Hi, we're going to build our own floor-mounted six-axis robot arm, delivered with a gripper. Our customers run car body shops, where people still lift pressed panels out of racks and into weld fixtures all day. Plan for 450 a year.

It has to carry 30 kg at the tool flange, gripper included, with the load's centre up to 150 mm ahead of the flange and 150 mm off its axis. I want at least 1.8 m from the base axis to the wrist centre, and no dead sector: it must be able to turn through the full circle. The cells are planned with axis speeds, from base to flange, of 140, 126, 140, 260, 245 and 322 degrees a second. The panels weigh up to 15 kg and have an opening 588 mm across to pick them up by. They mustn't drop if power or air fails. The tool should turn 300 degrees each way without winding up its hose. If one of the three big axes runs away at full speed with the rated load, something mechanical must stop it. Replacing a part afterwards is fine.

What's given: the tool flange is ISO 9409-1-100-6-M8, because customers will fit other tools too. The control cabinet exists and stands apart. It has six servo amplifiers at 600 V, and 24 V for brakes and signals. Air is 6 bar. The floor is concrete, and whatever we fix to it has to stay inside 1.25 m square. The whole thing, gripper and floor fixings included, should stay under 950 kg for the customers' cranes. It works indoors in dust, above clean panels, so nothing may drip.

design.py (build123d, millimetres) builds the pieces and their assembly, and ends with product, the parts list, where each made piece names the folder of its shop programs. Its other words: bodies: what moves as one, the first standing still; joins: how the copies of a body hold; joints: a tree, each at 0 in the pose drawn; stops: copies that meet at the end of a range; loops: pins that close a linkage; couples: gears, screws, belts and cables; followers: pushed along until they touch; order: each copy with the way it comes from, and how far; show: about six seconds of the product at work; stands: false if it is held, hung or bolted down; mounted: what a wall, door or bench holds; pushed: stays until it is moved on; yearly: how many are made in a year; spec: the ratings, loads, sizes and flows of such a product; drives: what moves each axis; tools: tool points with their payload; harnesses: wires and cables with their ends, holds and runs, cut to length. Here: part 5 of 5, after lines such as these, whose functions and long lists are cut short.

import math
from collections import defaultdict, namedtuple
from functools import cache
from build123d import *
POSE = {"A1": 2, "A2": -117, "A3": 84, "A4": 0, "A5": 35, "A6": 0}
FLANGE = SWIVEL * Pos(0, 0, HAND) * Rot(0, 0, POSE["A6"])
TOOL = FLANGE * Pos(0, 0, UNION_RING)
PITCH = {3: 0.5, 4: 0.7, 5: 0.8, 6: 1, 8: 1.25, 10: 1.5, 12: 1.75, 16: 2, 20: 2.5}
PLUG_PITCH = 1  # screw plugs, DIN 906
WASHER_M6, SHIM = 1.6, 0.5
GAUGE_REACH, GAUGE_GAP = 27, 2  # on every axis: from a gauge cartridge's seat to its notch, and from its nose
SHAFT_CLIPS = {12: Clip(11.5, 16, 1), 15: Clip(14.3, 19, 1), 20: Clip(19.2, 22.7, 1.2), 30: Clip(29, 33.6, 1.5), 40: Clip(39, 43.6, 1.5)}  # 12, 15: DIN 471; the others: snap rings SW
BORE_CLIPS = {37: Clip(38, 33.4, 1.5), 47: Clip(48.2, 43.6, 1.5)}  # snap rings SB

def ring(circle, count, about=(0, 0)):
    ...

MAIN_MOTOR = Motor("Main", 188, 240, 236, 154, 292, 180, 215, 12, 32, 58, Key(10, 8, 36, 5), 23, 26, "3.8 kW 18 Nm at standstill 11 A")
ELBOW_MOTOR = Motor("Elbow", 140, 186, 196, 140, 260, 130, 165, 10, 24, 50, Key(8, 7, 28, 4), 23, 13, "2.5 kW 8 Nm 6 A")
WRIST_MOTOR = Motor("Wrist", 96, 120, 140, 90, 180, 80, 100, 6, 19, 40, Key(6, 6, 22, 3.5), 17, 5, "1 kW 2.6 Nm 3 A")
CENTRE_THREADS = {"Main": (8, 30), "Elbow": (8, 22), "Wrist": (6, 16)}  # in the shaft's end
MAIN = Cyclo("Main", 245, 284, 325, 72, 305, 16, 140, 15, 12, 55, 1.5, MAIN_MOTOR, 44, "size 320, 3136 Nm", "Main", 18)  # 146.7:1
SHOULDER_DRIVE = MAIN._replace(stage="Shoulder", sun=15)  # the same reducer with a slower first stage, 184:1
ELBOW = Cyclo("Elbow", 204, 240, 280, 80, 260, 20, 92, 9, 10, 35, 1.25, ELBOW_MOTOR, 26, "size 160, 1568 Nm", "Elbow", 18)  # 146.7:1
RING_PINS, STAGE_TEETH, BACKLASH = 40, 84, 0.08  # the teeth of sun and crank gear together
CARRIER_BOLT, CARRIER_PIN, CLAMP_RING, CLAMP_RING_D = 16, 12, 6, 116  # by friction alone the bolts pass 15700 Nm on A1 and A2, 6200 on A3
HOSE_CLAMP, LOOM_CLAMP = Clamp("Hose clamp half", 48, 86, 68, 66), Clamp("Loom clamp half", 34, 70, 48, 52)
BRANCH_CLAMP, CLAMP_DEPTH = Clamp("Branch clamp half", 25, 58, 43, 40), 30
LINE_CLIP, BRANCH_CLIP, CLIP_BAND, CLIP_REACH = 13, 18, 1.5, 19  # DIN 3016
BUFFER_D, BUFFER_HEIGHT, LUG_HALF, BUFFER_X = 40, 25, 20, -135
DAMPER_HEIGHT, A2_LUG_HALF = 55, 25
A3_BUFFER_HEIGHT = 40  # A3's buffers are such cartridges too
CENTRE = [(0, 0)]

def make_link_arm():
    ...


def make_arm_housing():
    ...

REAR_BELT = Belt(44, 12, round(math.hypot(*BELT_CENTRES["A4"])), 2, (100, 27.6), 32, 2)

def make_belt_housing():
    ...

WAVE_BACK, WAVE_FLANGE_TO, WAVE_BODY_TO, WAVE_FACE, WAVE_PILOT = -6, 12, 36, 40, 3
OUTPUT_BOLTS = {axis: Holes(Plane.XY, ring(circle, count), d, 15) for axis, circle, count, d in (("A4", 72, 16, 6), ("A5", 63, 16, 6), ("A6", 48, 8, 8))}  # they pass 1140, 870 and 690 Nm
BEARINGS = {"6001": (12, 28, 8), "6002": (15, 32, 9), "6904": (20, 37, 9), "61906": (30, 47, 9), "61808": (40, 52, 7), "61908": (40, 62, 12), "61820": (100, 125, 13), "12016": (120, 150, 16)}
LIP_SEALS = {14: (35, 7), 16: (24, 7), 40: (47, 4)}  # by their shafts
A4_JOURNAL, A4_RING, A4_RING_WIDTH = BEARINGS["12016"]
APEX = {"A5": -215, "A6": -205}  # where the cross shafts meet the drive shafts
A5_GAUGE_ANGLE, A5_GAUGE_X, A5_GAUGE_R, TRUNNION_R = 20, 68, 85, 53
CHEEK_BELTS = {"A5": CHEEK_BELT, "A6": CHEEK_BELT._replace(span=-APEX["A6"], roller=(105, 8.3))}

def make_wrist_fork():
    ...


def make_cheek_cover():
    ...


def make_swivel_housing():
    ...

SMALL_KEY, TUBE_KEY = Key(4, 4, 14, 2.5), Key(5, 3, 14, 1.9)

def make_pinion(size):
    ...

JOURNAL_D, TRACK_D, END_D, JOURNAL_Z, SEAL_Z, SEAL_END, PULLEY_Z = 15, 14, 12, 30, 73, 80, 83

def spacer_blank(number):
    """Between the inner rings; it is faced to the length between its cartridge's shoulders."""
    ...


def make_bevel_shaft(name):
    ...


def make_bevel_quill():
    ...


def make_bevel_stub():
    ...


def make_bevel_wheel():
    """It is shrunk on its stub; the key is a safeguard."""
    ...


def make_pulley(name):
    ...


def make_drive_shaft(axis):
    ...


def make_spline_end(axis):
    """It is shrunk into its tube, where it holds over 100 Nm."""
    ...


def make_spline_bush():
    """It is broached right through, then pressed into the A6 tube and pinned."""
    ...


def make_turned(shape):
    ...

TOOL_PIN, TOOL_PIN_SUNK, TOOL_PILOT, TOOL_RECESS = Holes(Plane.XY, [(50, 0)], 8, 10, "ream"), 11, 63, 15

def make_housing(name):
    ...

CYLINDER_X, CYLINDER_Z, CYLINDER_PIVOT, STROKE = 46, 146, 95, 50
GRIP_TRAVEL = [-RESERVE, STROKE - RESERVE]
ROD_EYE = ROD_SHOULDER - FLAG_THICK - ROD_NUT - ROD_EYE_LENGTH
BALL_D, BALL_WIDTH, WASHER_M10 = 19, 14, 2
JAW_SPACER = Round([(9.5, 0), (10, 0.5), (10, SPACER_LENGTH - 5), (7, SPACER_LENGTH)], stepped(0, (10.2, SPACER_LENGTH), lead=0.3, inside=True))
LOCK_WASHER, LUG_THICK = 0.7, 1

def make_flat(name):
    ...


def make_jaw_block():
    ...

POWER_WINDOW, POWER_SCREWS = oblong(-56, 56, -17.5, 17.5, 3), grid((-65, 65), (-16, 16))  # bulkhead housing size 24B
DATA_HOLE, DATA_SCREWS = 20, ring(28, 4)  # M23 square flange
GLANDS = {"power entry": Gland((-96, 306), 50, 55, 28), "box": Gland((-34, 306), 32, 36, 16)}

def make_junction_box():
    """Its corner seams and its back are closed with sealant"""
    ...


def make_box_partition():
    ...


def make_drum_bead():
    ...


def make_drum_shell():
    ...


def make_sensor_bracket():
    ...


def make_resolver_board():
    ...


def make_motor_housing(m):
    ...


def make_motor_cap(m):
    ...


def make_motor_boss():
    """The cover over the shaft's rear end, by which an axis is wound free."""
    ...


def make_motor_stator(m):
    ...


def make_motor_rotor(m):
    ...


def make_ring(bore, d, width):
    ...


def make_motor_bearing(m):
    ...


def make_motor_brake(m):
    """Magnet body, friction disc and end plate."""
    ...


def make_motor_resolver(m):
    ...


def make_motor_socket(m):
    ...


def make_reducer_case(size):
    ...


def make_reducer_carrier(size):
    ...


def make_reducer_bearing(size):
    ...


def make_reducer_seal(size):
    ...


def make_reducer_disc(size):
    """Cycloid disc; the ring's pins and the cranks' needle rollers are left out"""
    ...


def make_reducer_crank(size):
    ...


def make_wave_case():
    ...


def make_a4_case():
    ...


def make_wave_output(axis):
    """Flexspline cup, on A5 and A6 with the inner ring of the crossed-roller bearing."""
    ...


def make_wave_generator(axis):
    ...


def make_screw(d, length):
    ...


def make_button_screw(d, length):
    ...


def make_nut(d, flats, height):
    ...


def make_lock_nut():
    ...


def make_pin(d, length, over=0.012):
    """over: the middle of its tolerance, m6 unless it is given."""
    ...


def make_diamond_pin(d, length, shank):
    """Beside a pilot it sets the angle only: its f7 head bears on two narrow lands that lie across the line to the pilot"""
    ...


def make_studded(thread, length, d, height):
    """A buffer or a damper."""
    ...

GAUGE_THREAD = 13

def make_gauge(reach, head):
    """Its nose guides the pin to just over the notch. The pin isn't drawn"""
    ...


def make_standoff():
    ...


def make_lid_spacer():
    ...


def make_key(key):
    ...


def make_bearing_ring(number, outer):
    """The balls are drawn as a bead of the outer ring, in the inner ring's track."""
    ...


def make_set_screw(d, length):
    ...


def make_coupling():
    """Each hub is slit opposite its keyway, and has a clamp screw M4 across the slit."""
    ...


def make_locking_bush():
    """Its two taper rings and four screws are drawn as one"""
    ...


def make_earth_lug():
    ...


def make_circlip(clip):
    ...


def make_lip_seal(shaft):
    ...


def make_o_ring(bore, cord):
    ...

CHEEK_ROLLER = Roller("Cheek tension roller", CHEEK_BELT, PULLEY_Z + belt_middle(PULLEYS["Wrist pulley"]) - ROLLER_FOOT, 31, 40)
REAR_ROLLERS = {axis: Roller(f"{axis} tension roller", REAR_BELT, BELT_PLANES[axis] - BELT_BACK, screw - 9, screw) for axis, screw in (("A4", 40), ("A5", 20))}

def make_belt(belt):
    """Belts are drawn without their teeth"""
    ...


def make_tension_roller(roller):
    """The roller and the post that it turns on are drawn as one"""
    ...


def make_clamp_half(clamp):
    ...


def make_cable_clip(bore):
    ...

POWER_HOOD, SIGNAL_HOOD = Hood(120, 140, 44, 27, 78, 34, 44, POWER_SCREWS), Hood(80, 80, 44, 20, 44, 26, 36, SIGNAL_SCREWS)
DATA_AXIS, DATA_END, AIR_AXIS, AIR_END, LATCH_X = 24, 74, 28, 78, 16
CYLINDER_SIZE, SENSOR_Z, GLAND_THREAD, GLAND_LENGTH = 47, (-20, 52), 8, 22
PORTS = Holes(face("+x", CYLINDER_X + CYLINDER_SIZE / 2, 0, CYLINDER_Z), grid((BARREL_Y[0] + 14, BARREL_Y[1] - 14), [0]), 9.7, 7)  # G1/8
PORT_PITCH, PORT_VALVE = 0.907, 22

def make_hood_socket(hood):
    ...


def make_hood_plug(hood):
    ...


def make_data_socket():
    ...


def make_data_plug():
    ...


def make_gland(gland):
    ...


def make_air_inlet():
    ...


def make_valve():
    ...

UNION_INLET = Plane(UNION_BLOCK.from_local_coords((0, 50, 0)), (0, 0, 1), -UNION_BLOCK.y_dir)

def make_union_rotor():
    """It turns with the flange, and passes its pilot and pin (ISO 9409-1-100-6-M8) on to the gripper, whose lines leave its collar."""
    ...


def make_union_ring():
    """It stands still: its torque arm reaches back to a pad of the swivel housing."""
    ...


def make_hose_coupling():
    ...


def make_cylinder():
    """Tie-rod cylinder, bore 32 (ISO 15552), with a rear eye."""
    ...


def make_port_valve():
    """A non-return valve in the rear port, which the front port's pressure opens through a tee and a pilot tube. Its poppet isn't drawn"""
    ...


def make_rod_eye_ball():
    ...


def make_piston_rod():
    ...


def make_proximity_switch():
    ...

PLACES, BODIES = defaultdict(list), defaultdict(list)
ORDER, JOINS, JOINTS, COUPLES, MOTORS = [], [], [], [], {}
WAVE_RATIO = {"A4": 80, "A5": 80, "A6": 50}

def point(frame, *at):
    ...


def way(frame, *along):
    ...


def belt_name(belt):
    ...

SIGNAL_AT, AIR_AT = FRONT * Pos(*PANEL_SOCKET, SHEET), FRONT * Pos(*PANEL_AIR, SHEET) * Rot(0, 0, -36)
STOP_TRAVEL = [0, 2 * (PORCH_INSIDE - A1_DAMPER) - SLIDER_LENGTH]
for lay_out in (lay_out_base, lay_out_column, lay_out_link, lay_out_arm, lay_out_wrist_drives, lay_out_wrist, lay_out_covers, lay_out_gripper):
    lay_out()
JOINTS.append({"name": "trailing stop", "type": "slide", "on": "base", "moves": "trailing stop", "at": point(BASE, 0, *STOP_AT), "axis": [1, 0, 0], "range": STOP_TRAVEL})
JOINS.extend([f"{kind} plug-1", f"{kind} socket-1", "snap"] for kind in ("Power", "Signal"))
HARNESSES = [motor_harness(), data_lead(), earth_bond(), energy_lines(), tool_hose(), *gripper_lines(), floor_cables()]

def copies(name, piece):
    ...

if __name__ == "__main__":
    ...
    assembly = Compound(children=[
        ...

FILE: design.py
        *copies("Screw M16x50", make_screw(16, 50)),  # Screw M16x50
        *copies("Main motor stator", make_motor_stator(MAIN_MOTOR)),  # Main motor stator
        *copies("Main motor housing", make_motor_housing(MAIN_MOTOR)),  # Main motor housing
        *copies("Main motor cap", make_motor_cap(MAIN_MOTOR)),  # Main motor cap
        *copies("Main motor bearing", make_motor_bearing(MAIN_MOTOR)),  # Main motor bearing
        *copies("Main motor brake", make_motor_brake(MAIN_MOTOR)),  # Main motor brake
        *copies("Main motor resolver", make_motor_resolver(MAIN_MOTOR)),  # Main motor resolver
        *copies("Main motor boss", make_motor_boss()),  # Main motor boss
        *copies("Main motor socket", make_motor_socket(MAIN_MOTOR)),  # Main motor socket
        *copies("Main motor rotor", make_motor_rotor(MAIN_MOTOR)),  # Main motor rotor
        *copies("Key 10x8x36", make_key(MAIN_MOTOR.key)),  # Key 10x8x36
        *copies("O-ring 176.5x2", make_o_ring(176.5, 2)),  # O-ring 176.5x2
        *copies("Main pinion", make_pinion(MAIN)),  # Main pinion
        *copies("Screw M8x200", make_screw(8, 200)),  # Screw M8x200
        *copies("Screw M12x35", make_screw(12, 35)),  # Screw M12x35
        *copies("Gauge cartridge", make_gauge(GAUGE_REACH, head=11)),  # Gauge cartridge
        *copies("Hose clamp half", make_clamp_half(HOSE_CLAMP)),  # Hose clamp half
        *copies("Link arm", make_link_arm()),  # Link arm
        *copies("A2 damper", make_studded(10, 12, BUFFER_D, DAMPER_HEIGHT)),  # A2 damper
        *copies("Buffer", make_studded(10, 12, BUFFER_D, A3_BUFFER_HEIGHT)),  # Buffer
        *copies("Shoulder reducer crank", make_reducer_crank(SHOULDER_DRIVE)),  # Shoulder reducer crank
        *copies("Shoulder pinion", make_pinion(SHOULDER_DRIVE)),  # Shoulder pinion
        *copies("Elbow reducer case", make_reducer_case(ELBOW)),  # Elbow reducer case
        *copies("Elbow reducer carrier", make_reducer_carrier(ELBOW)),  # Elbow reducer carrier
        *copies("Elbow reducer seal", make_reducer_seal(ELBOW)),  # Elbow reducer seal
        *copies("Elbow reducer bearing", make_reducer_bearing(ELBOW)),  # Elbow reducer bearing
        *copies("Elbow reducer disc", make_reducer_disc(ELBOW)),  # Elbow reducer disc
        *copies("Elbow reducer crank", make_reducer_crank(ELBOW)),  # Elbow reducer crank
        *copies("O-ring 235x3", make_o_ring(235, 3)),  # O-ring 235x3
        *copies("O-ring 199x3", make_o_ring(199, 3)),  # O-ring 199x3
        *copies("Screw M10x35", make_screw(10, 35)),  # Screw M10x35
        *copies("Arm housing", make_arm_housing()),  # Arm housing
        *copies("Pin 4x20", make_pin(4, 20)),  # Pin 4x20
        *copies("Gauge arm", make_flat("Gauge arm")),  # Gauge arm
        *copies("Screw M5x25", make_screw(5, 25)),  # Screw M5x25
        *copies("Elbow clamp ring", make_flat("Elbow clamp ring")),  # Elbow clamp ring
        *copies("Screw M16x55", make_screw(16, 55)),  # Screw M16x55
        *copies("Elbow motor stator", make_motor_stator(ELBOW_MOTOR)),  # Elbow motor stator
        *copies("Elbow motor housing", make_motor_housing(ELBOW_MOTOR)),  # Elbow motor housing
        *copies("Elbow motor cap", make_motor_cap(ELBOW_MOTOR)),  # Elbow motor cap
        *copies("Elbow motor bearing", make_motor_bearing(ELBOW_MOTOR)),  # Elbow motor bearing
        *copies("Elbow motor brake", make_motor_brake(ELBOW_MOTOR)),  # Elbow motor brake
        *copies("Elbow motor resolver", make_motor_resolver(ELBOW_MOTOR)),  # Elbow motor resolver
        *copies("Elbow motor boss", make_motor_boss()),  # Elbow motor boss
        *copies("Elbow motor socket", make_motor_socket(ELBOW_MOTOR)),  # Elbow motor socket
        *copies("Elbow motor rotor", make_motor_rotor(ELBOW_MOTOR)),  # Elbow motor rotor
        *copies("Key 8x7x28", make_key(ELBOW_MOTOR.key)),  # Key 8x7x28
        *copies("O-ring 126.5x2", make_o_ring(126.5, 2)),  # O-ring 126.5x2
        *copies("Elbow pinion", make_pinion(ELBOW)),  # Elbow pinion
        *copies("Branch clamp half", make_clamp_half(BRANCH_CLAMP)),  # Branch clamp half
        *copies("Belt housing", make_belt_housing()),  # Belt housing
        *copies("A4 drive shaft", make_drive_shaft("A4")),  # A4 drive shaft
        *copies("Bearing 61908 inner ring", make_bearing_ring("61908", outer=False)),  # Bearing 61908 inner ring
        *copies("Bearing 61908 outer ring", make_bearing_ring("61908", outer=True)),  # Bearing 61908 outer ring
        *copies("Key 5x3x14", make_key(TUBE_KEY)),  # Key 5x3x14
        *copies("Bearing retainer", make_flat("Bearing retainer")),  # Bearing retainer
        *copies("Screw M4x10", make_screw(4, 10)),  # Screw M4x10
        *copies("A4 shaft pulley", make_pulley("A4 shaft pulley")),  # A4 shaft pulley
        *copies("Set screw M4x6", make_set_screw(4, 6)),  # Set screw M4x6
        *copies("A5 drive shaft", make_drive_shaft("A5")),  # A5 drive shaft
        *copies("Shaft circlip 30", make_circlip(SHAFT_CLIPS[30])),  # Shaft circlip 30
        *copies("Bearing 61906 inner ring", make_bearing_ring("61906", outer=False)),  # Bearing 61906 inner ring
        *copies("Bearing 61906 outer ring", make_bearing_ring("61906", outer=True)),  # Bearing 61906 outer ring
        *copies("Bore circlip 47", make_circlip(BORE_CLIPS[47])),  # Bore circlip 47
        *copies("A5 shaft pulley", make_pulley("A5 shaft pulley")),  # A5 shaft pulley
        *copies("Screw M8x25", make_screw(8, 25)),  # Screw M8x25
        *copies("Motor plate", make_flat("Motor plate")),  # Motor plate
        *copies("Screw M5x20", make_screw(5, 20)),  # Screw M5x20
        *copies("Wrist motor stator", make_motor_stator(WRIST_MOTOR)),  # Wrist motor stator
        *copies("Wrist motor housing", make_motor_housing(WRIST_MOTOR)),  # Wrist motor housing
        *copies("Wrist motor cap", make_motor_cap(WRIST_MOTOR)),  # Wrist motor cap
        *copies("Wrist motor bearing", make_motor_bearing(WRIST_MOTOR)),  # Wrist motor bearing
        *copies("Wrist motor brake", make_motor_brake(WRIST_MOTOR)),  # Wrist motor brake
        *copies("Wrist motor resolver", make_motor_resolver(WRIST_MOTOR)),  # Wrist motor resolver
        *copies("Wrist motor socket", make_motor_socket(WRIST_MOTOR)),  # Wrist motor socket
        *copies("Wrist motor rotor", make_motor_rotor(WRIST_MOTOR)),  # Wrist motor rotor
        *copies("Key 6x6x22", make_key(WRIST_MOTOR.key)),  # Key 6x6x22
        *copies("A4 motor pulley", make_pulley("A4 motor pulley")),  # A4 motor pulley
        *copies("Screw M6x16", make_screw(6, 16)),  # Screw M6x16
        *copies("Screw M6x25", make_screw(6, 25)),  # Screw M6x25
        *copies("Belt 530", make_belt(REAR_BELT)),  # Belt 530
        *copies("A4 tension roller", make_tension_roller(REAR_ROLLERS["A4"])),  # A4 tension roller
        *copies("Screw M6x40", make_screw(6, 40)),  # Screw M6x40
        *copies("Belt cover", make_flat("Belt cover")),  # Belt cover
        *copies("A5 motor pulley", make_pulley("A5 motor pulley")),  # A5 motor pulley
        *copies("A5 tension roller", make_tension_roller(REAR_ROLLERS["A5"])),  # A5 tension roller
        *copies("Screw M6x20", make_screw(6, 20)),  # Screw M6x20
        *copies("Button screw M5x10", make_button_screw(5, 10)),  # Button screw M5x10
        *copies("Motor lantern", make_housing("Motor lantern")),  # Motor lantern
        *copies("A6 drive shaft", make_drive_shaft("A6")),  # A6 drive shaft
        *copies("Shaft circlip 20", make_circlip(SHAFT_CLIPS[20])),  # Shaft circlip 20
        *copies("Bearing 6904 inner ring", make_bearing_ring("6904", outer=False)),  # Bearing 6904 inner ring
        *copies("Bearing 6904 outer ring", make_bearing_ring("6904", outer=True)),  # Bearing 6904 outer ring
        *copies("Bore circlip 37", make_circlip(BORE_CLIPS[37])),  # Bore circlip 37
        *copies("A4 spline end", make_spline_end("A4")),  # A4 spline end
        *copies("A5 spline end", make_spline_end("A5")),  # A5 spline end
        *copies("Spline bush", make_spline_bush()),  # Spline bush
        *copies("Coupling", make_coupling()),  # Coupling
        *copies("Screw plug", make_set_screw(10, 8)),  # Screw plug
        *copies("Screw M6x90", make_screw(6, 90)),  # Screw M6x90
        *copies("Wrist fork", make_wrist_fork()),  # Wrist fork
        *copies("Wrist buffer", make_studded(8, 10, BUFFER_D, BUFFER_HEIGHT)),  # Wrist buffer
        *copies("Bevel stub", make_bevel_stub()),  # Bevel stub
        *copies("Key 4x4x14", make_key(SMALL_KEY)),  # Key 4x4x14
        *copies("Bevel wheel", make_bevel_wheel()),  # Bevel wheel
        *copies("Stub spacer", make_turned(spacer_blank("6001"))),  # Stub spacer
        *copies("Stub shim", make_flat("Stub shim")),  # Stub shim
        *copies("Stub cartridge", make_housing("Stub cartridge")),  # Stub cartridge
        *copies("Bearing 6001 inner ring", make_bearing_ring("6001", outer=False)),  # Bearing 6001 inner ring
        *copies("Bearing 6001 outer ring", make_bearing_ring("6001", outer=True)),  # Bearing 6001 outer ring
        *copies("Shaft circlip 12", make_circlip(SHAFT_CLIPS[12])),  # Shaft circlip 12
        *copies("Screw M4x20", make_screw(4, 20)),  # Screw M4x20
        *copies("Bevel quill", make_bevel_quill()),  # Bevel quill
        *copies("Lip seal 16", make_lip_seal(16)),  # Lip seal 16
        *copies("Quill shim", make_flat("Quill shim")),  # Quill shim
        *copies("O-ring 56.5x2", make_o_ring(56.5, 2)),  # O-ring 56.5x2
        *copies("Quill cartridge", make_housing("Quill cartridge")),  # Quill cartridge
        *copies("Lip seal 40", make_lip_seal(40)),  # Lip seal 40
        *copies("Bearing 61808 inner ring", make_bearing_ring("61808", outer=False)),  # Bearing 61808 inner ring
        *copies("Bearing 61808 outer ring", make_bearing_ring("61808", outer=True)),  # Bearing 61808 outer ring
        *copies("Screw M4x16", make_screw(4, 16)),  # Screw M4x16
        *copies("Swivel housing", make_swivel_housing()),  # Swivel housing
        *copies("A5 reducer case", make_wave_case()),  # A5 reducer case
        *copies("A5 flexspline", make_wave_output("A5")),  # A5 flexspline
        *copies("A5 wave generator", make_wave_generator("A5")),  # A5 wave generator
        *copies("Washer M6", make_ring(6.4, 12, WASHER_M6)),  # Washer M6
        *copies("Bearing cartridge", make_housing("Bearing cartridge")),  # Bearing cartridge
        *copies("Bevel shaft", make_bevel_shaft("Bevel shaft")),  # Bevel shaft
        *copies("A6 bevel shaft", make_bevel_shaft("A6 bevel shaft")),  # A6 bevel shaft
        *copies("Bearing 6002 inner ring", make_bearing_ring("6002", outer=False)),  # Bearing 6002 inner ring
        *copies("Bearing 6002 outer ring", make_bearing_ring("6002", outer=True)),  # Bearing 6002 outer ring
        *copies("Bearing spacer", make_turned(spacer_blank("6002"))),  # Bearing spacer
        *copies("Shaft circlip 15", make_circlip(SHAFT_CLIPS[15])),  # Shaft circlip 15
        *copies("Lip seal 14", make_lip_seal(14)),  # Lip seal 14
        *copies("Cartridge shim", make_flat("Cartridge shim")),  # Cartridge shim
        *copies("O-ring 44.5x2", make_o_ring(44.5, 2)),  # O-ring 44.5x2
        *copies("Trunnion shim", make_flat("Trunnion shim")),  # Trunnion shim
        *copies("O-ring 72.5x2", make_o_ring(72.5, 2)),  # O-ring 72.5x2
        *copies("Trunnion", make_housing("Trunnion")),  # Trunnion
        *copies("Bearing 61820 inner ring", make_bearing_ring("61820", outer=False)),  # Bearing 61820 inner ring
        *copies("Bearing 61820 outer ring", make_bearing_ring("61820", outer=True)),  # Bearing 61820 outer ring
        *copies("Screw M5x35", make_screw(5, 35)),  # Screw M5x35
        *copies("Flush gauge cartridge", make_gauge(A5_GAUGE_R - TRUNNION_R, head=0)),  # Flush gauge cartridge
        *copies("Wrist pulley", make_pulley("Wrist pulley")),  # Wrist pulley
        *copies("Locking bush", make_locking_bush()),  # Locking bush
        *copies("Belt 650", make_belt(CHEEK_BELTS["A5"])),  # Belt 650
        *copies("Cheek tension roller", make_tension_roller(CHEEK_ROLLER)),  # Cheek tension roller
        *copies("Belt 630", make_belt(CHEEK_BELTS["A6"])),  # Belt 630
        *copies("Cheek cover", make_cheek_cover()),  # Cheek cover
        *copies("A6 reducer case", make_wave_case()),  # A6 reducer case
        *copies("A6 flexspline", make_wave_output("A6")),  # A6 flexspline
        *copies("A6 wave generator", make_wave_generator("A6")),  # A6 wave generator
        *copies("Tool flange", make_housing("Tool flange")),  # Tool flange
        *copies("Screw M8x20", make_screw(8, 20)),  # Screw M8x20
        *copies("Gauge holder", make_flat("Gauge holder")),  # Gauge holder
        *copies("Screw M5x16", make_screw(5, 16)),  # Screw M5x16
        *copies("A4 reducer case", make_a4_case()),  # A4 reducer case
        *copies("A4 flexspline", make_wave_output("A4")),  # A4 flexspline
        *copies("A4 wave generator", make_wave_generator("A4")),  # A4 wave generator
        *copies("Bearing 12016 inner ring", make_bearing_ring("12016", outer=False)),  # Bearing 12016 inner ring
        *copies("Bearing 12016 outer ring", make_bearing_ring("12016", outer=True)),  # Bearing 12016 outer ring
        *copies("A4 shim", make_flat("A4 shim")),  # A4 shim
        *copies("A4 bearing cap", make_flat("A4 bearing cap")),  # A4 bearing cap
        *copies("Wrist root", make_housing("Wrist root")),  # Wrist root
        *copies("Screw M5x45", make_screw(5, 45)),  # Screw M5x45
        *copies("Screw M6x30", make_screw(6, 30)),  # Screw M6x30
        *copies("Pin 6x20", make_pin(6, 20)),  # Pin 6x20
        *copies("Screw M6x65", make_screw(6, 65)),  # Screw M6x65
        *copies("Junction box", make_junction_box()),  # Junction box
        *copies("Standoff", make_standoff()),  # Standoff
        *copies("Gland M50", make_gland(GLANDS["power entry"])),  # Gland M50
        *copies("Gland nut M50", make_nut(50, 55, 5)),  # Gland nut M50
        *copies("Gland M32", make_gland(GLANDS["box"])),  # Gland M32
        *copies("Gland nut M32", make_nut(32, 36, 5)),  # Gland nut M32
        *copies("Power socket", make_hood_socket(POWER_HOOD)),  # Power socket
        *copies("Power plug", make_hood_plug(POWER_HOOD)),  # Power plug
        *copies("Screw M4x8", make_screw(4, 8)),  # Screw M4x8
        *copies("Data socket", make_data_socket()),  # Data socket
        *copies("Data plug", make_data_plug()),  # Data plug
        *copies("Screw M3x8", make_screw(3, 8)),  # Screw M3x8
        *copies("Resolver board", make_resolver_board()),  # Resolver board
        *copies("Lid spacer", make_lid_spacer()),  # Lid spacer
        *copies("Earth lock washer", make_ring(6.4, 11, LOCK_WASHER)),  # Earth lock washer
        *copies("Earth lug", make_earth_lug()),  # Earth lug
        *copies("Earth screw", make_screw(6, 12)),  # Earth screw
        *copies("Box partition", make_box_partition()),  # Box partition
        *copies("Screw M5x12", make_screw(5, 12)),  # Screw M5x12
        *copies("Cable clip 18", make_cable_clip(BRANCH_CLIP)),  # Cable clip 18
        *copies("Screw M6x12", make_screw(6, 12)),  # Screw M6x12
        *copies("Cable clip 13", make_cable_clip(LINE_CLIP)),  # Cable clip 13
        *copies("Screw M6x80", make_screw(6, 80)),  # Screw M6x80
        *copies("Screw M6x55", make_screw(6, 55)),  # Screw M6x55
        *copies("Valve", make_valve()),  # Valve
        *copies("Screw M4x45", make_screw(4, 45)),  # Screw M4x45
        *copies("Connector panel", make_flat("Connector panel")),  # Connector panel
        *copies("Signal socket", make_hood_socket(SIGNAL_HOOD)),  # Signal socket
        *copies("Signal plug", make_hood_plug(SIGNAL_HOOD)),  # Signal plug
        *copies("Air inlet", make_air_inlet()),  # Air inlet
        *copies("Thin nut M16", make_nut(16, 24, 8)),  # Thin nut M16
        *copies("Screw M6x60", make_screw(6, 60)),  # Screw M6x60
        *copies("Slot cover", make_flat("Slot cover")),  # Slot cover
        *copies("Lid gasket", make_flat("Lid gasket")),  # Lid gasket
        *copies("Box lid", make_flat("Box lid")),  # Box lid
        *copies("Drum shell", make_drum_shell()),  # Drum shell
        *copies("Drum bead", make_drum_bead()),  # Drum bead
        *copies("Button screw M6x12", make_button_screw(6, 12)),  # Button screw M6x12
        *copies("Gripper body", make_flat("Gripper body")),  # Gripper body
        *copies("Pin 6x30", make_pin(6, 30)),  # Pin 6x30
        *copies("Jaw block", make_jaw_block()),  # Jaw block
        *copies("Eye block", make_flat("Eye block")),  # Eye block
        *copies("Screw M8x30", make_screw(8, 30)),  # Screw M8x30
        *copies("Upper leaf", make_flat("Upper leaf")),  # Upper leaf
        *copies("Lower leaf", make_flat("Lower leaf")),  # Lower leaf
        *copies("Stop bar", make_flat("Stop bar")),  # Stop bar
        *copies("Fixed finger", make_flat("Fixed finger")),  # Fixed finger
        *copies("Rest block", make_flat("Rest block")),  # Rest block
        *copies("Screw M6x50", make_screw(6, 50)),  # Screw M6x50
        *copies("Jaw", make_flat("Jaw")),  # Jaw
        *copies("Pin 10x70", make_pin(10, 70)),  # Pin 10x70
        *copies("Diamond pin 8x20", make_diamond_pin(8, 20, TOOL_PIN_SUNK)),  # Diamond pin 8x20
        *copies("Union rotor", make_union_rotor()),  # Union rotor
        *copies("Union ring", make_union_ring()),  # Union ring
        *copies("Hose coupling", make_hose_coupling()),  # Hose coupling
        *copies("Screw M8x90", make_screw(8, 90)),  # Screw M8x90
        *copies("Sensor bracket", make_sensor_bracket()),  # Sensor bracket
        *copies("Proximity switch", make_proximity_switch()),  # Proximity switch
        *copies("Thin nut M12", make_nut(12, 18, 6)),  # Thin nut M12
        *copies("Cylinder", make_cylinder()),  # Cylinder
        *copies("Piston rod", make_piston_rod()),  # Piston rod
        *copies("Pin 10x40", make_pin(10, 40)),  # Pin 10x40
        *copies("Port valve", make_port_valve()),  # Port valve
        *copies("Rod eye ball", make_rod_eye_ball()),  # Rod eye ball
        *copies("Jaw spacer", make_turned(JAW_SPACER)),  # Jaw spacer
        *copies("Screw M10x65", make_screw(10, 65)),  # Screw M10x65
        *copies("Washer M10", make_ring(10.5, 20, WASHER_M10)),  # Washer M10
        *copies("Lock nut M10", make_lock_nut()),  # Lock nut M10
    ])

# ================================================================ product
ORANGE, BLACK = "#e2560f paint", "#17171a paint"
SCREW_FINISHES = {"Screw": "blackened steel", "Button screw": "zinc steel"}
A356, ALUMINIUM, S235, DC01, C45, GEAR_STEEL = "aluminium A356", "aluminium 6061-T6", "mild steel S235", "steel DC01", "steel C45", "case-hardening steel 16MnCr5"
ALLOY_STEEL, FREE_CUTTING, STAINLESS = "alloy steel 42CrMo4", "free-cutting steel 11SMnPb30", "stainless steel 304"
MADE = [("ductile iron", ORANGE, ["Base frame", "Rotating column"]),
        (A356, ORANGE, ["Link arm", "Arm housing", "Belt housing", "Wrist fork", "Cheek cover", "Swivel housing"]),
        (GEAR_STEEL, "steel", ["Main pinion", "Shoulder pinion", "Elbow pinion", "Bevel shaft", "A6 bevel shaft", "Bevel quill", "Bevel stub", "Bevel wheel", "Spline bush"]),
        ("hardened shaft steel", "blackened steel", ["Stop rod"]),
        ("hardened shaft steel", "steel", ["A4 drive shaft", "A5 drive shaft"]),
        ("hardened shaft steel", ORANGE, ["Guide rod"]),
        (ALUMINIUM, "aluminium", ["Wrist pulley", "A4 motor pulley", "A5 motor pulley", "A5 shaft pulley", "Bearing cartridge", "Stub cartridge", "Quill cartridge", "Trunnion"]),
        (ALUMINIUM, ORANGE, ["Wrist root", "Motor lantern", "Motor plate", "Gauge arm", "Gauge holder", "Upper leaf", "Lower leaf", "Stop bar"]),
        (ALUMINIUM, BLACK, ["Gripper body", "Rest block"]),
        (ALLOY_STEEL, "blackened steel", ["Tool flange", "A4 spline end", "A5 spline end"]),
        (C45, "blackened steel", ["Eye block", "Jaw block", "Trailing stop", "A4 shaft pulley", "A6 drive shaft", "Elbow clamp ring", "A4 bearing cap", "Jaw spacer"]),
        (FREE_CUTTING, "steel", ["Bearing spacer", "Stub spacer"]),
        (DC01, "steel", ["A4 shim"]),
        (STAINLESS, "steel", ["Cartridge shim", "Quill shim", "Stub shim", "Trunnion shim"]),
        (DC01, "zinc steel", ["Bearing retainer", "Box partition"]),
        (DC01, ORANGE, ["Belt cover"]),
        (S235, ORANGE, ["Fixed finger", "Jaw", "Slot cover"]),
        (S235, "#6f6a60 paint", ["End floor plate", "Side floor plate"]),
        (DC01, BLACK, ["Drum shell", "Drum bead", "Junction box", "Box lid", "Connector panel", "Sensor bracket"]),
        ("foam", "black rubber", ["Lid gasket"]),
        ("FR4", "green", ["Resolver board"])]


def thread(male, d, start, end, at=CENTRE, pitch=None):
    return [{"male": male, "d": d, "pitch": pitch or PITCH[d], "from": [x, y, start], "to": [x, y, end]} for x, y in at]


def bought(name, finish, grams, material="steel", **more):
    return {"bought": name, "finish": finish, "material": material, "grams": round(grams), **more}


def bought_pieces():
    pieces = {}
    for m in (MAIN_MOTOR, ELBOW_MOTOR, WRIST_MOTOR):
        unit = f"AC servo motor {m.rating} 600 V with 24 V brake, resolver, winding sensor, shaft seal and centre thread"
        for part, share, finish, material in (("housing", 0.24, BLACK, "aluminium"), ("cap", 0.04, BLACK, "aluminium"), ("stator", 0.38, "copper", "steel"), ("rotor", 0.21, "steel", "steel"),
                                              ("brake", 0.09, "zinc steel", "steel"), ("resolver", 0.1 / m.kg, "brass", "steel"), ("bearing", 0.01, "steel", "steel"), ("socket", 0.004, "zinc steel", "zinc")):
            pieces[f"{m.name} motor {part}"] = bought(unit, finish, 1000 * m.kg * share, material)
        d, depth = CENTRE_THREADS[m.name]
        pieces[f"{m.name} motor rotor"]["threads"] = thread(False, d, m.shaft_length, m.shaft_length - depth)
        if m is not WRIST_MOTOR:
            pieces[f"{m.name} motor boss"] = bought(unit, "aluminium", 50, "aluminium")
    for size in (MAIN, ELBOW):
        unit = f"cycloidal reducer {size.rating}, {RING_PINS} pins, with main bearings and lip seal"
        for part, share, finish in (("case", 0.27, "blackened steel"), ("carrier", 0.395, "steel"), ("bearing", 0.04, "chrome"), ("disc", 0.08, "steel"), ("crank", 0.03, "steel"), ("seal", 0.005, "black plastic")):
            pieces[f"{size.name} reducer {part}"] = bought(unit, finish, 1000 * size.kg * share)
        pieces[f"{size.name} reducer carrier"]["threads"] = thread(False, CARRIER_BOLT, 0, 25, ring(size.carrier_circle, size.carrier_bolts))
    pieces["Shoulder reducer crank"] = pieces["Main reducer crank"]
    for axis, build in (("A4", "zero notch and splined hollow shaft"), ("A5", "crossed-roller bearing and input shaft"), ("A6", "crossed-roller bearing and an Oldham coupling in its splined input hub")):
        unit, bolts = f"strain wave reducer size 32, {WAVE_RATIO[axis]}:1, sealed, with {build}", OUTPUT_BOLTS[axis]
        pieces[f"{axis} reducer case"] = bought(unit, "blackened steel", 1700)
        pieces[f"{axis} flexspline"] = bought(unit, "steel", 500 if axis == "A4" else 900, threads=thread(False, bolts.d, WAVE_FACE, WAVE_FACE - bolts.depth, bolts.at))
        pieces[f"{axis} wave generator"] = bought(unit, "steel", 600)
    for name in PLACES:
        kind, _, size = name.rpartition(" ")
        if standard := {"Screw": "ISO4762", "Button screw": "ISO7380", "Set screw": "ISO4026", "Washer": "ISO7089", "Nut": "ISO4032", "Lock nut": "ISO7040", "Pin": "ISO2338", "O-ring": "ORING"}.get(kind):
            pieces[name] = {"bought": f"{standard} {size}", **({"finish": SCREW_FINISHES[kind]} if kind in SCREW_FINISHES else {})}
        elif kind == "Diamond pin":
            d, length = map(int, size.split("x"))
            pieces[name] = bought(f"hardened locating pin {size}, shank m6, diamond head f7", "steel", d * d * length * 0.0055)
        elif kind == "Key":
            pieces[name] = bought(f"parallel key DIN 6885 {size}", "steel", math.prod(map(int, size.split("x"))) * 0.0075)
    for belt in (REAR_BELT, *CHEEK_BELTS.values()):
        length = belt_name(belt).split()[1]
        pieces[belt_name(belt)] = bought(f"toothed belt HTD {length}-5M-{belt.width}", "black rubber", int(length) * belt.width / 240, "rubber")
    for number, (bore, d, width) in BEARINGS.items():
        unit = f"sealed crossed-roller bearing RB {number}, static moment 2900 Nm" if bore == A4_JOURNAL else f"ball bearing {number}-2RS"
        for which, share in (("inner", 0.001), ("outer", 0.003)):
            pieces[f"Bearing {number} {which} ring"] = {"bought": f"BEARING {number}"} if number in ("6001", "6002") else bought(f"{unit}, {bore} x {d} x {width}", "steel", (d * d - bore * bore) * width * share)
    for kind, clips, series in (("Shaft", SHAFT_CLIPS, "snap ring SW"), ("Bore", BORE_CLIPS, "snap ring SB")):
        for d, clip in clips.items():
            pieces[f"{kind} circlip {d}"] = bought(f"circlip, {'DIN 471' if d <= JOURNAL_D else series} {d} x {clip.thickness}", "blackened steel", d / 14, "spring steel", flexible=True)
    for bore, (d, width) in LIP_SEALS.items():
        pieces[f"Lip seal {bore}"] = bought(f"radial shaft seal FKM {bore} x {d} x {width}", "black rubber", 3, "rubber FKM")
    for gland in GLANDS.values():
        size = f"M{gland.thread}"
        pieces[f"Gland {size}"] = bought(f"EMC cable gland {size}x1.5 for six screened cables", "chrome", gland.thread ** 2 / 16, "brass", threads=thread(True, gland.thread, 0, -GLAND_THREAD, pitch=1.5))
        pieces[f"Gland nut {size}"] = bought(f"toothed EMC lock nut {size}x1.5", "chrome", gland.thread / 2, "brass", threads=thread(False, gland.thread, 0, 5, pitch=1.5))
    for kind, unit, grams, screws in (("Power", "modular heavy-duty connector size 24B with earth contact, six crimp modules of 6 pins 16 A 830 V for 0.5 to 4 mm2", 350, POWER_SCREWS), ("Signal", "heavy-duty connector, 6 pins", 150, SIGNAL_HOOD.screws), ("Data", "M23 angled connector, 12 pins", 70, DATA_SCREWS)):
        pieces[f"{kind} socket"] = bought(unit, "#8a8680 paint", 30 if kind == "Data" else grams, "aluminium", threads=thread(False, 3 if kind == "Data" else 4, 0, 7, screws))
        pieces[f"{kind} plug"] = bought(unit, "#8a8680 paint", grams, "aluminium")
    cylinder = f"pneumatic cylinder ISO 15552, bore 32, stroke {STROKE}, with pilot-operated non-return valve in its port, rear eye MP4, ball rod eye and switch flag"
    union = "rotary feed-through for robot flange 100, two air and six signal ways, with torque arm and hose coupling"
    inlet = {"male": False, "d": 25, "pitch": 1.5, "from": point(UNION_INLET.location, 0, 0, 0), "to": point(UNION_INLET.location, 0, 0, -10)}
    ports = {male: [{"male": male, "d": PORTS.d, "pitch": PORT_PITCH, "from": point(PORTS.face.location, *at, 0), "to": point(PORTS.face.location, *at, -PORTS.depth)} for at in PORTS.at] for male in (False, True)}
    return pieces | {
        "Union rotor": bought(union, BLACK, 1400, "aluminium"), "Union ring": bought(union, BLACK, 750, "aluminium", threads=[inlet]),
        "Hose coupling": bought(union, BLACK, 70, "aluminium", threads=thread(True, 25, 0, -9, pitch=1.5)),
        "Base bolt": {"bought": "ISO4017 M20x55"}, "Earth screw": {"bought": "ISO4762 M6x12"}, "Standoff": {"bought": "STANDOFF M3x8"},
        "Thin nut M16": {"bought": "ISO4035 M16x1.5"}, "Thin nut M12": {"bought": "ISO4035 M12x1"},
        "Anchor stud": bought("bonded anchor M16, the part above the floor", "zinc steel", 100, threads=thread(True, 16, 0, 65)),
        "Oil plug": bought("taper screw plug DIN 906 M10x1, sealed in its thread", "zinc steel", 4, threads=thread(True, 10, 0, -8, pitch=PLUG_PITCH)),
        "Gauge cartridge": bought("zeroing gauge cartridge M8 with sprung pin and cap", "zinc steel", 20, threads=thread(True, 8, 0, -GAUGE_THREAD)),
        "Flush gauge cartridge": bought("headless zeroing gauge cartridge M8 with sprung pin", "zinc steel", 8, threads=thread(True, 8, 0, -GAUGE_THREAD)),
        "Earth lug": bought("crimp ring lug DIN 46234, M6, 4 to 6 mm2", "zinc steel", 2, "copper"),
        "Earth lock washer": {**bought("toothed lock washer DIN 6798 A 6.4", "zinc steel", 0, "spring steel"), "grams": 0.35},
        "Buffer": bought("crush cartridge of aluminium honeycomb, 40 x 40 with M10 stud, 16 kN over 28 mm, renewed after a hit", BLACK, 35, "aluminium", threads=thread(True, 10, 0, -12)),
        "Wrist buffer": bought("polyurethane buffer 90 Shore A, 40 x 25 with M8 stud", "black rubber", 55, "rubber", threads=thread(True, 8, 0, -10)),
        "A1 damper": bought("crush cartridge of aluminium honeycomb, 58 x 70 for a rod of 40, 32 kN over 49 mm, renewed after a hit", BLACK, 60, "aluminium"),
        "A2 damper": bought("crush cartridge of aluminium honeycomb, 40 x 55 with M10 stud, 42 kN over 38 mm, renewed after a hit", BLACK, 55, "aluminium", threads=thread(True, 10, 0, -12)),
        "Lid spacer": bought("hexagon spacer M5 x 65, male and female", "zinc steel", 26, threads=thread(True, 5, 0, -9) + thread(False, 5, 65, 53)),
        **{roller.name: bought(f"flanged belt tension roller {roller.belt.roller_d} on ball bearings, with eccentric post {roller.grip}", "steel", roller.belt.roller_d ** 2 / 12 + roller.grip) for roller in (CHEEK_ROLLER, *REAR_ROLLERS.values())},
        "Coupling": bought("bellows coupling 15 Nm, with keyed clamp hubs 20 and 19", "aluminium", 110, "aluminium"),
        "Locking bush": bought("keyless locking bush 12 x 22 x 13, 22 Nm, with four clamp screws", "steel", 22),
        "Screw plug": bought("taper screw plug DIN 906 M10x1", "zinc steel", 4, threads=thread(True, 10, 0, -8, pitch=PLUG_PITCH)),
        **{f"Cable clip {bore}": bought(f"lined cable clip DIN 3016, {bore} mm", "zinc steel", bore - 3) for bore in (LINE_CLIP, BRANCH_CLIP)},
        BRANCH_CLAMP.name: bought("hose clamp half DIN 3015, 25 mm", "black plastic", 22, "PA6"),
        HOSE_CLAMP.name: bought("hose clamp half DIN 3015, 48 mm", "black plastic", 40, "PA6"),
        LOOM_CLAMP.name: bought("hose clamp half DIN 3015, 34 mm", "black plastic", 28, "PA6"),
        "Air inlet": bought("bulkhead elbow M16 with quick coupling", "chrome", 140, "brass", threads=thread(True, 16, 0, -16, pitch=1.5)),
        "Valve": bought("5/2 solenoid valve 24 V 2 W with spring return, non-return valve in its inlet, silencers and two sensor inputs", "aluminium", 260, "aluminium"),
        "Cylinder": bought(cylinder, "aluminium", 520, "aluminium", threads=ports[False]), "Piston rod": bought(cylinder, "steel", 245),
        "Port valve": bought(cylinder, "chrome", 55, "brass", threads=ports[True]), "Rod eye ball": bought(cylinder, "steel", 15),
        "Proximity switch": bought("inductive proximity switch M12, range 4 mm, 24 V PNP", "chrome", 35, "brass", threads=thread(True, 12, 30, SENSOR_Z[0], pitch=1))}


# Rated and peak torque in N m and speed in degrees a second, at the joint.
# A1 to A3: the motor's standstill torque x ratio x 0.8. The wrist is limited by its reducers.
RATINGS = {"A1": (2100, 5500, 140), "A2": (2650, 6500, 126), "A3": (940, 2800, 140), "A4": (150, 390, 260), "A5": (150, 390, 245), "A6": (95, 280, 322)}

product = {
    "name": "Six-axis industrial robot, 30 kg class, with body-shop gripper",
    "yearly": 450,
    "pieces": {name: {"folder": name.lower().replace(" ", "_"), "material": material, "finish": finish} for material, finish, names in MADE for name in names} | bought_pieces(),
    "bodies": dict(BODIES),
    "joins": JOINS,
    "joints": JOINTS,
    "couples": COUPLES,
    "loops": [{"between": ["piston", "jaw"], "at": point(TOOL, CYLINDER_X, ROD_EYE, CYLINDER_Z), "axis": way(TOOL, 1, 0, 0), "type": "ball"}],
    "followers": [{"joint": "trailing stop", "between": ["Trailing stop-1", "Rotating column-1"], "pushed": True}],
    "stops": [{"joint": "trailing stop", "at": at, "between": ["Trailing stop-1", f"A1 damper-{k}"]} for k, at in enumerate(STOP_TRAVEL, 1)]
             + [{"joint": "grip", "at": at, "between": ["Piston rod-1", "Cylinder-1"]} for at in GRIP_TRAVEL],
    "drives": [{"joint": axis, "by": [MOTORS[axis]["stator"], MOTORS[axis]["rotor"]], "rated": rated, "peak": peak, "speed": speed, "brake": True,
                **({"with": {"A5": "A4", "A6": "A5"}[axis]} if axis in APEX else {})} for axis, (rated, peak, speed) in RATINGS.items()]
              + [{"joint": "grip", "by": ["Cylinder-1", "Piston rod-1"], "rated": 410, "peak": 480, "speed": 100}],
    "tools": [{"on": "Tool flange-1", "at": point(FLANGE, 0, 0, 0), "payload_kg": 30}],
    "harnesses": HARNESSES,
    "order": ORDER,
    "show": [{"move": {"A1": -50, "A2": 55, "A3": 5, "A5": 30, "grip": GRIP_TRAVEL[1]}, "seconds": 1.6},
             {"move": {"A2": 70, "A3": 0, "A5": 20}, "seconds": 0.6},
             {"move": {"grip": 0}, "seconds": 0.4},
             {"move": {"A2": 35, "A3": -5, "A5": 50}, "seconds": 0.7},
             {"move": {"A1": 55, "A2": 45, "A3": -25, "A4": 90, "A5": 10, "A6": -90}, "seconds": 1.6},
             {"move": {"grip": GRIP_TRAVEL[1]}, "seconds": 0.4},
             {"move": {axis: 0 for axis in [*POSE, "grip"]}, "seconds": 1.4}],
    "stands": False,
    "mounted": [name for name in BODIES["base"] if "floor plate" in name or "Anchor" in name],
    # The controller, which is no part of this, gives 600 V to the motors and 24 V to brakes, board and valve, fuses them, and trips on the winding sensors.
    "spec": {"grams": 754000, "volts": 600, "mates": [["Tool flange-1", "PCD 100"]], "loads": [{"on": "Tool flange-1", "newtons": 300, "way": [0, 0, -1]}],
             "flows": [{"of": "air", "bar": 6, "bore": 6, "in": point(AIR_AT, AIR_END - 2, 0, AIR_AXIS), "out": point(AIR_AT, 0, 0, -14)}]},
}
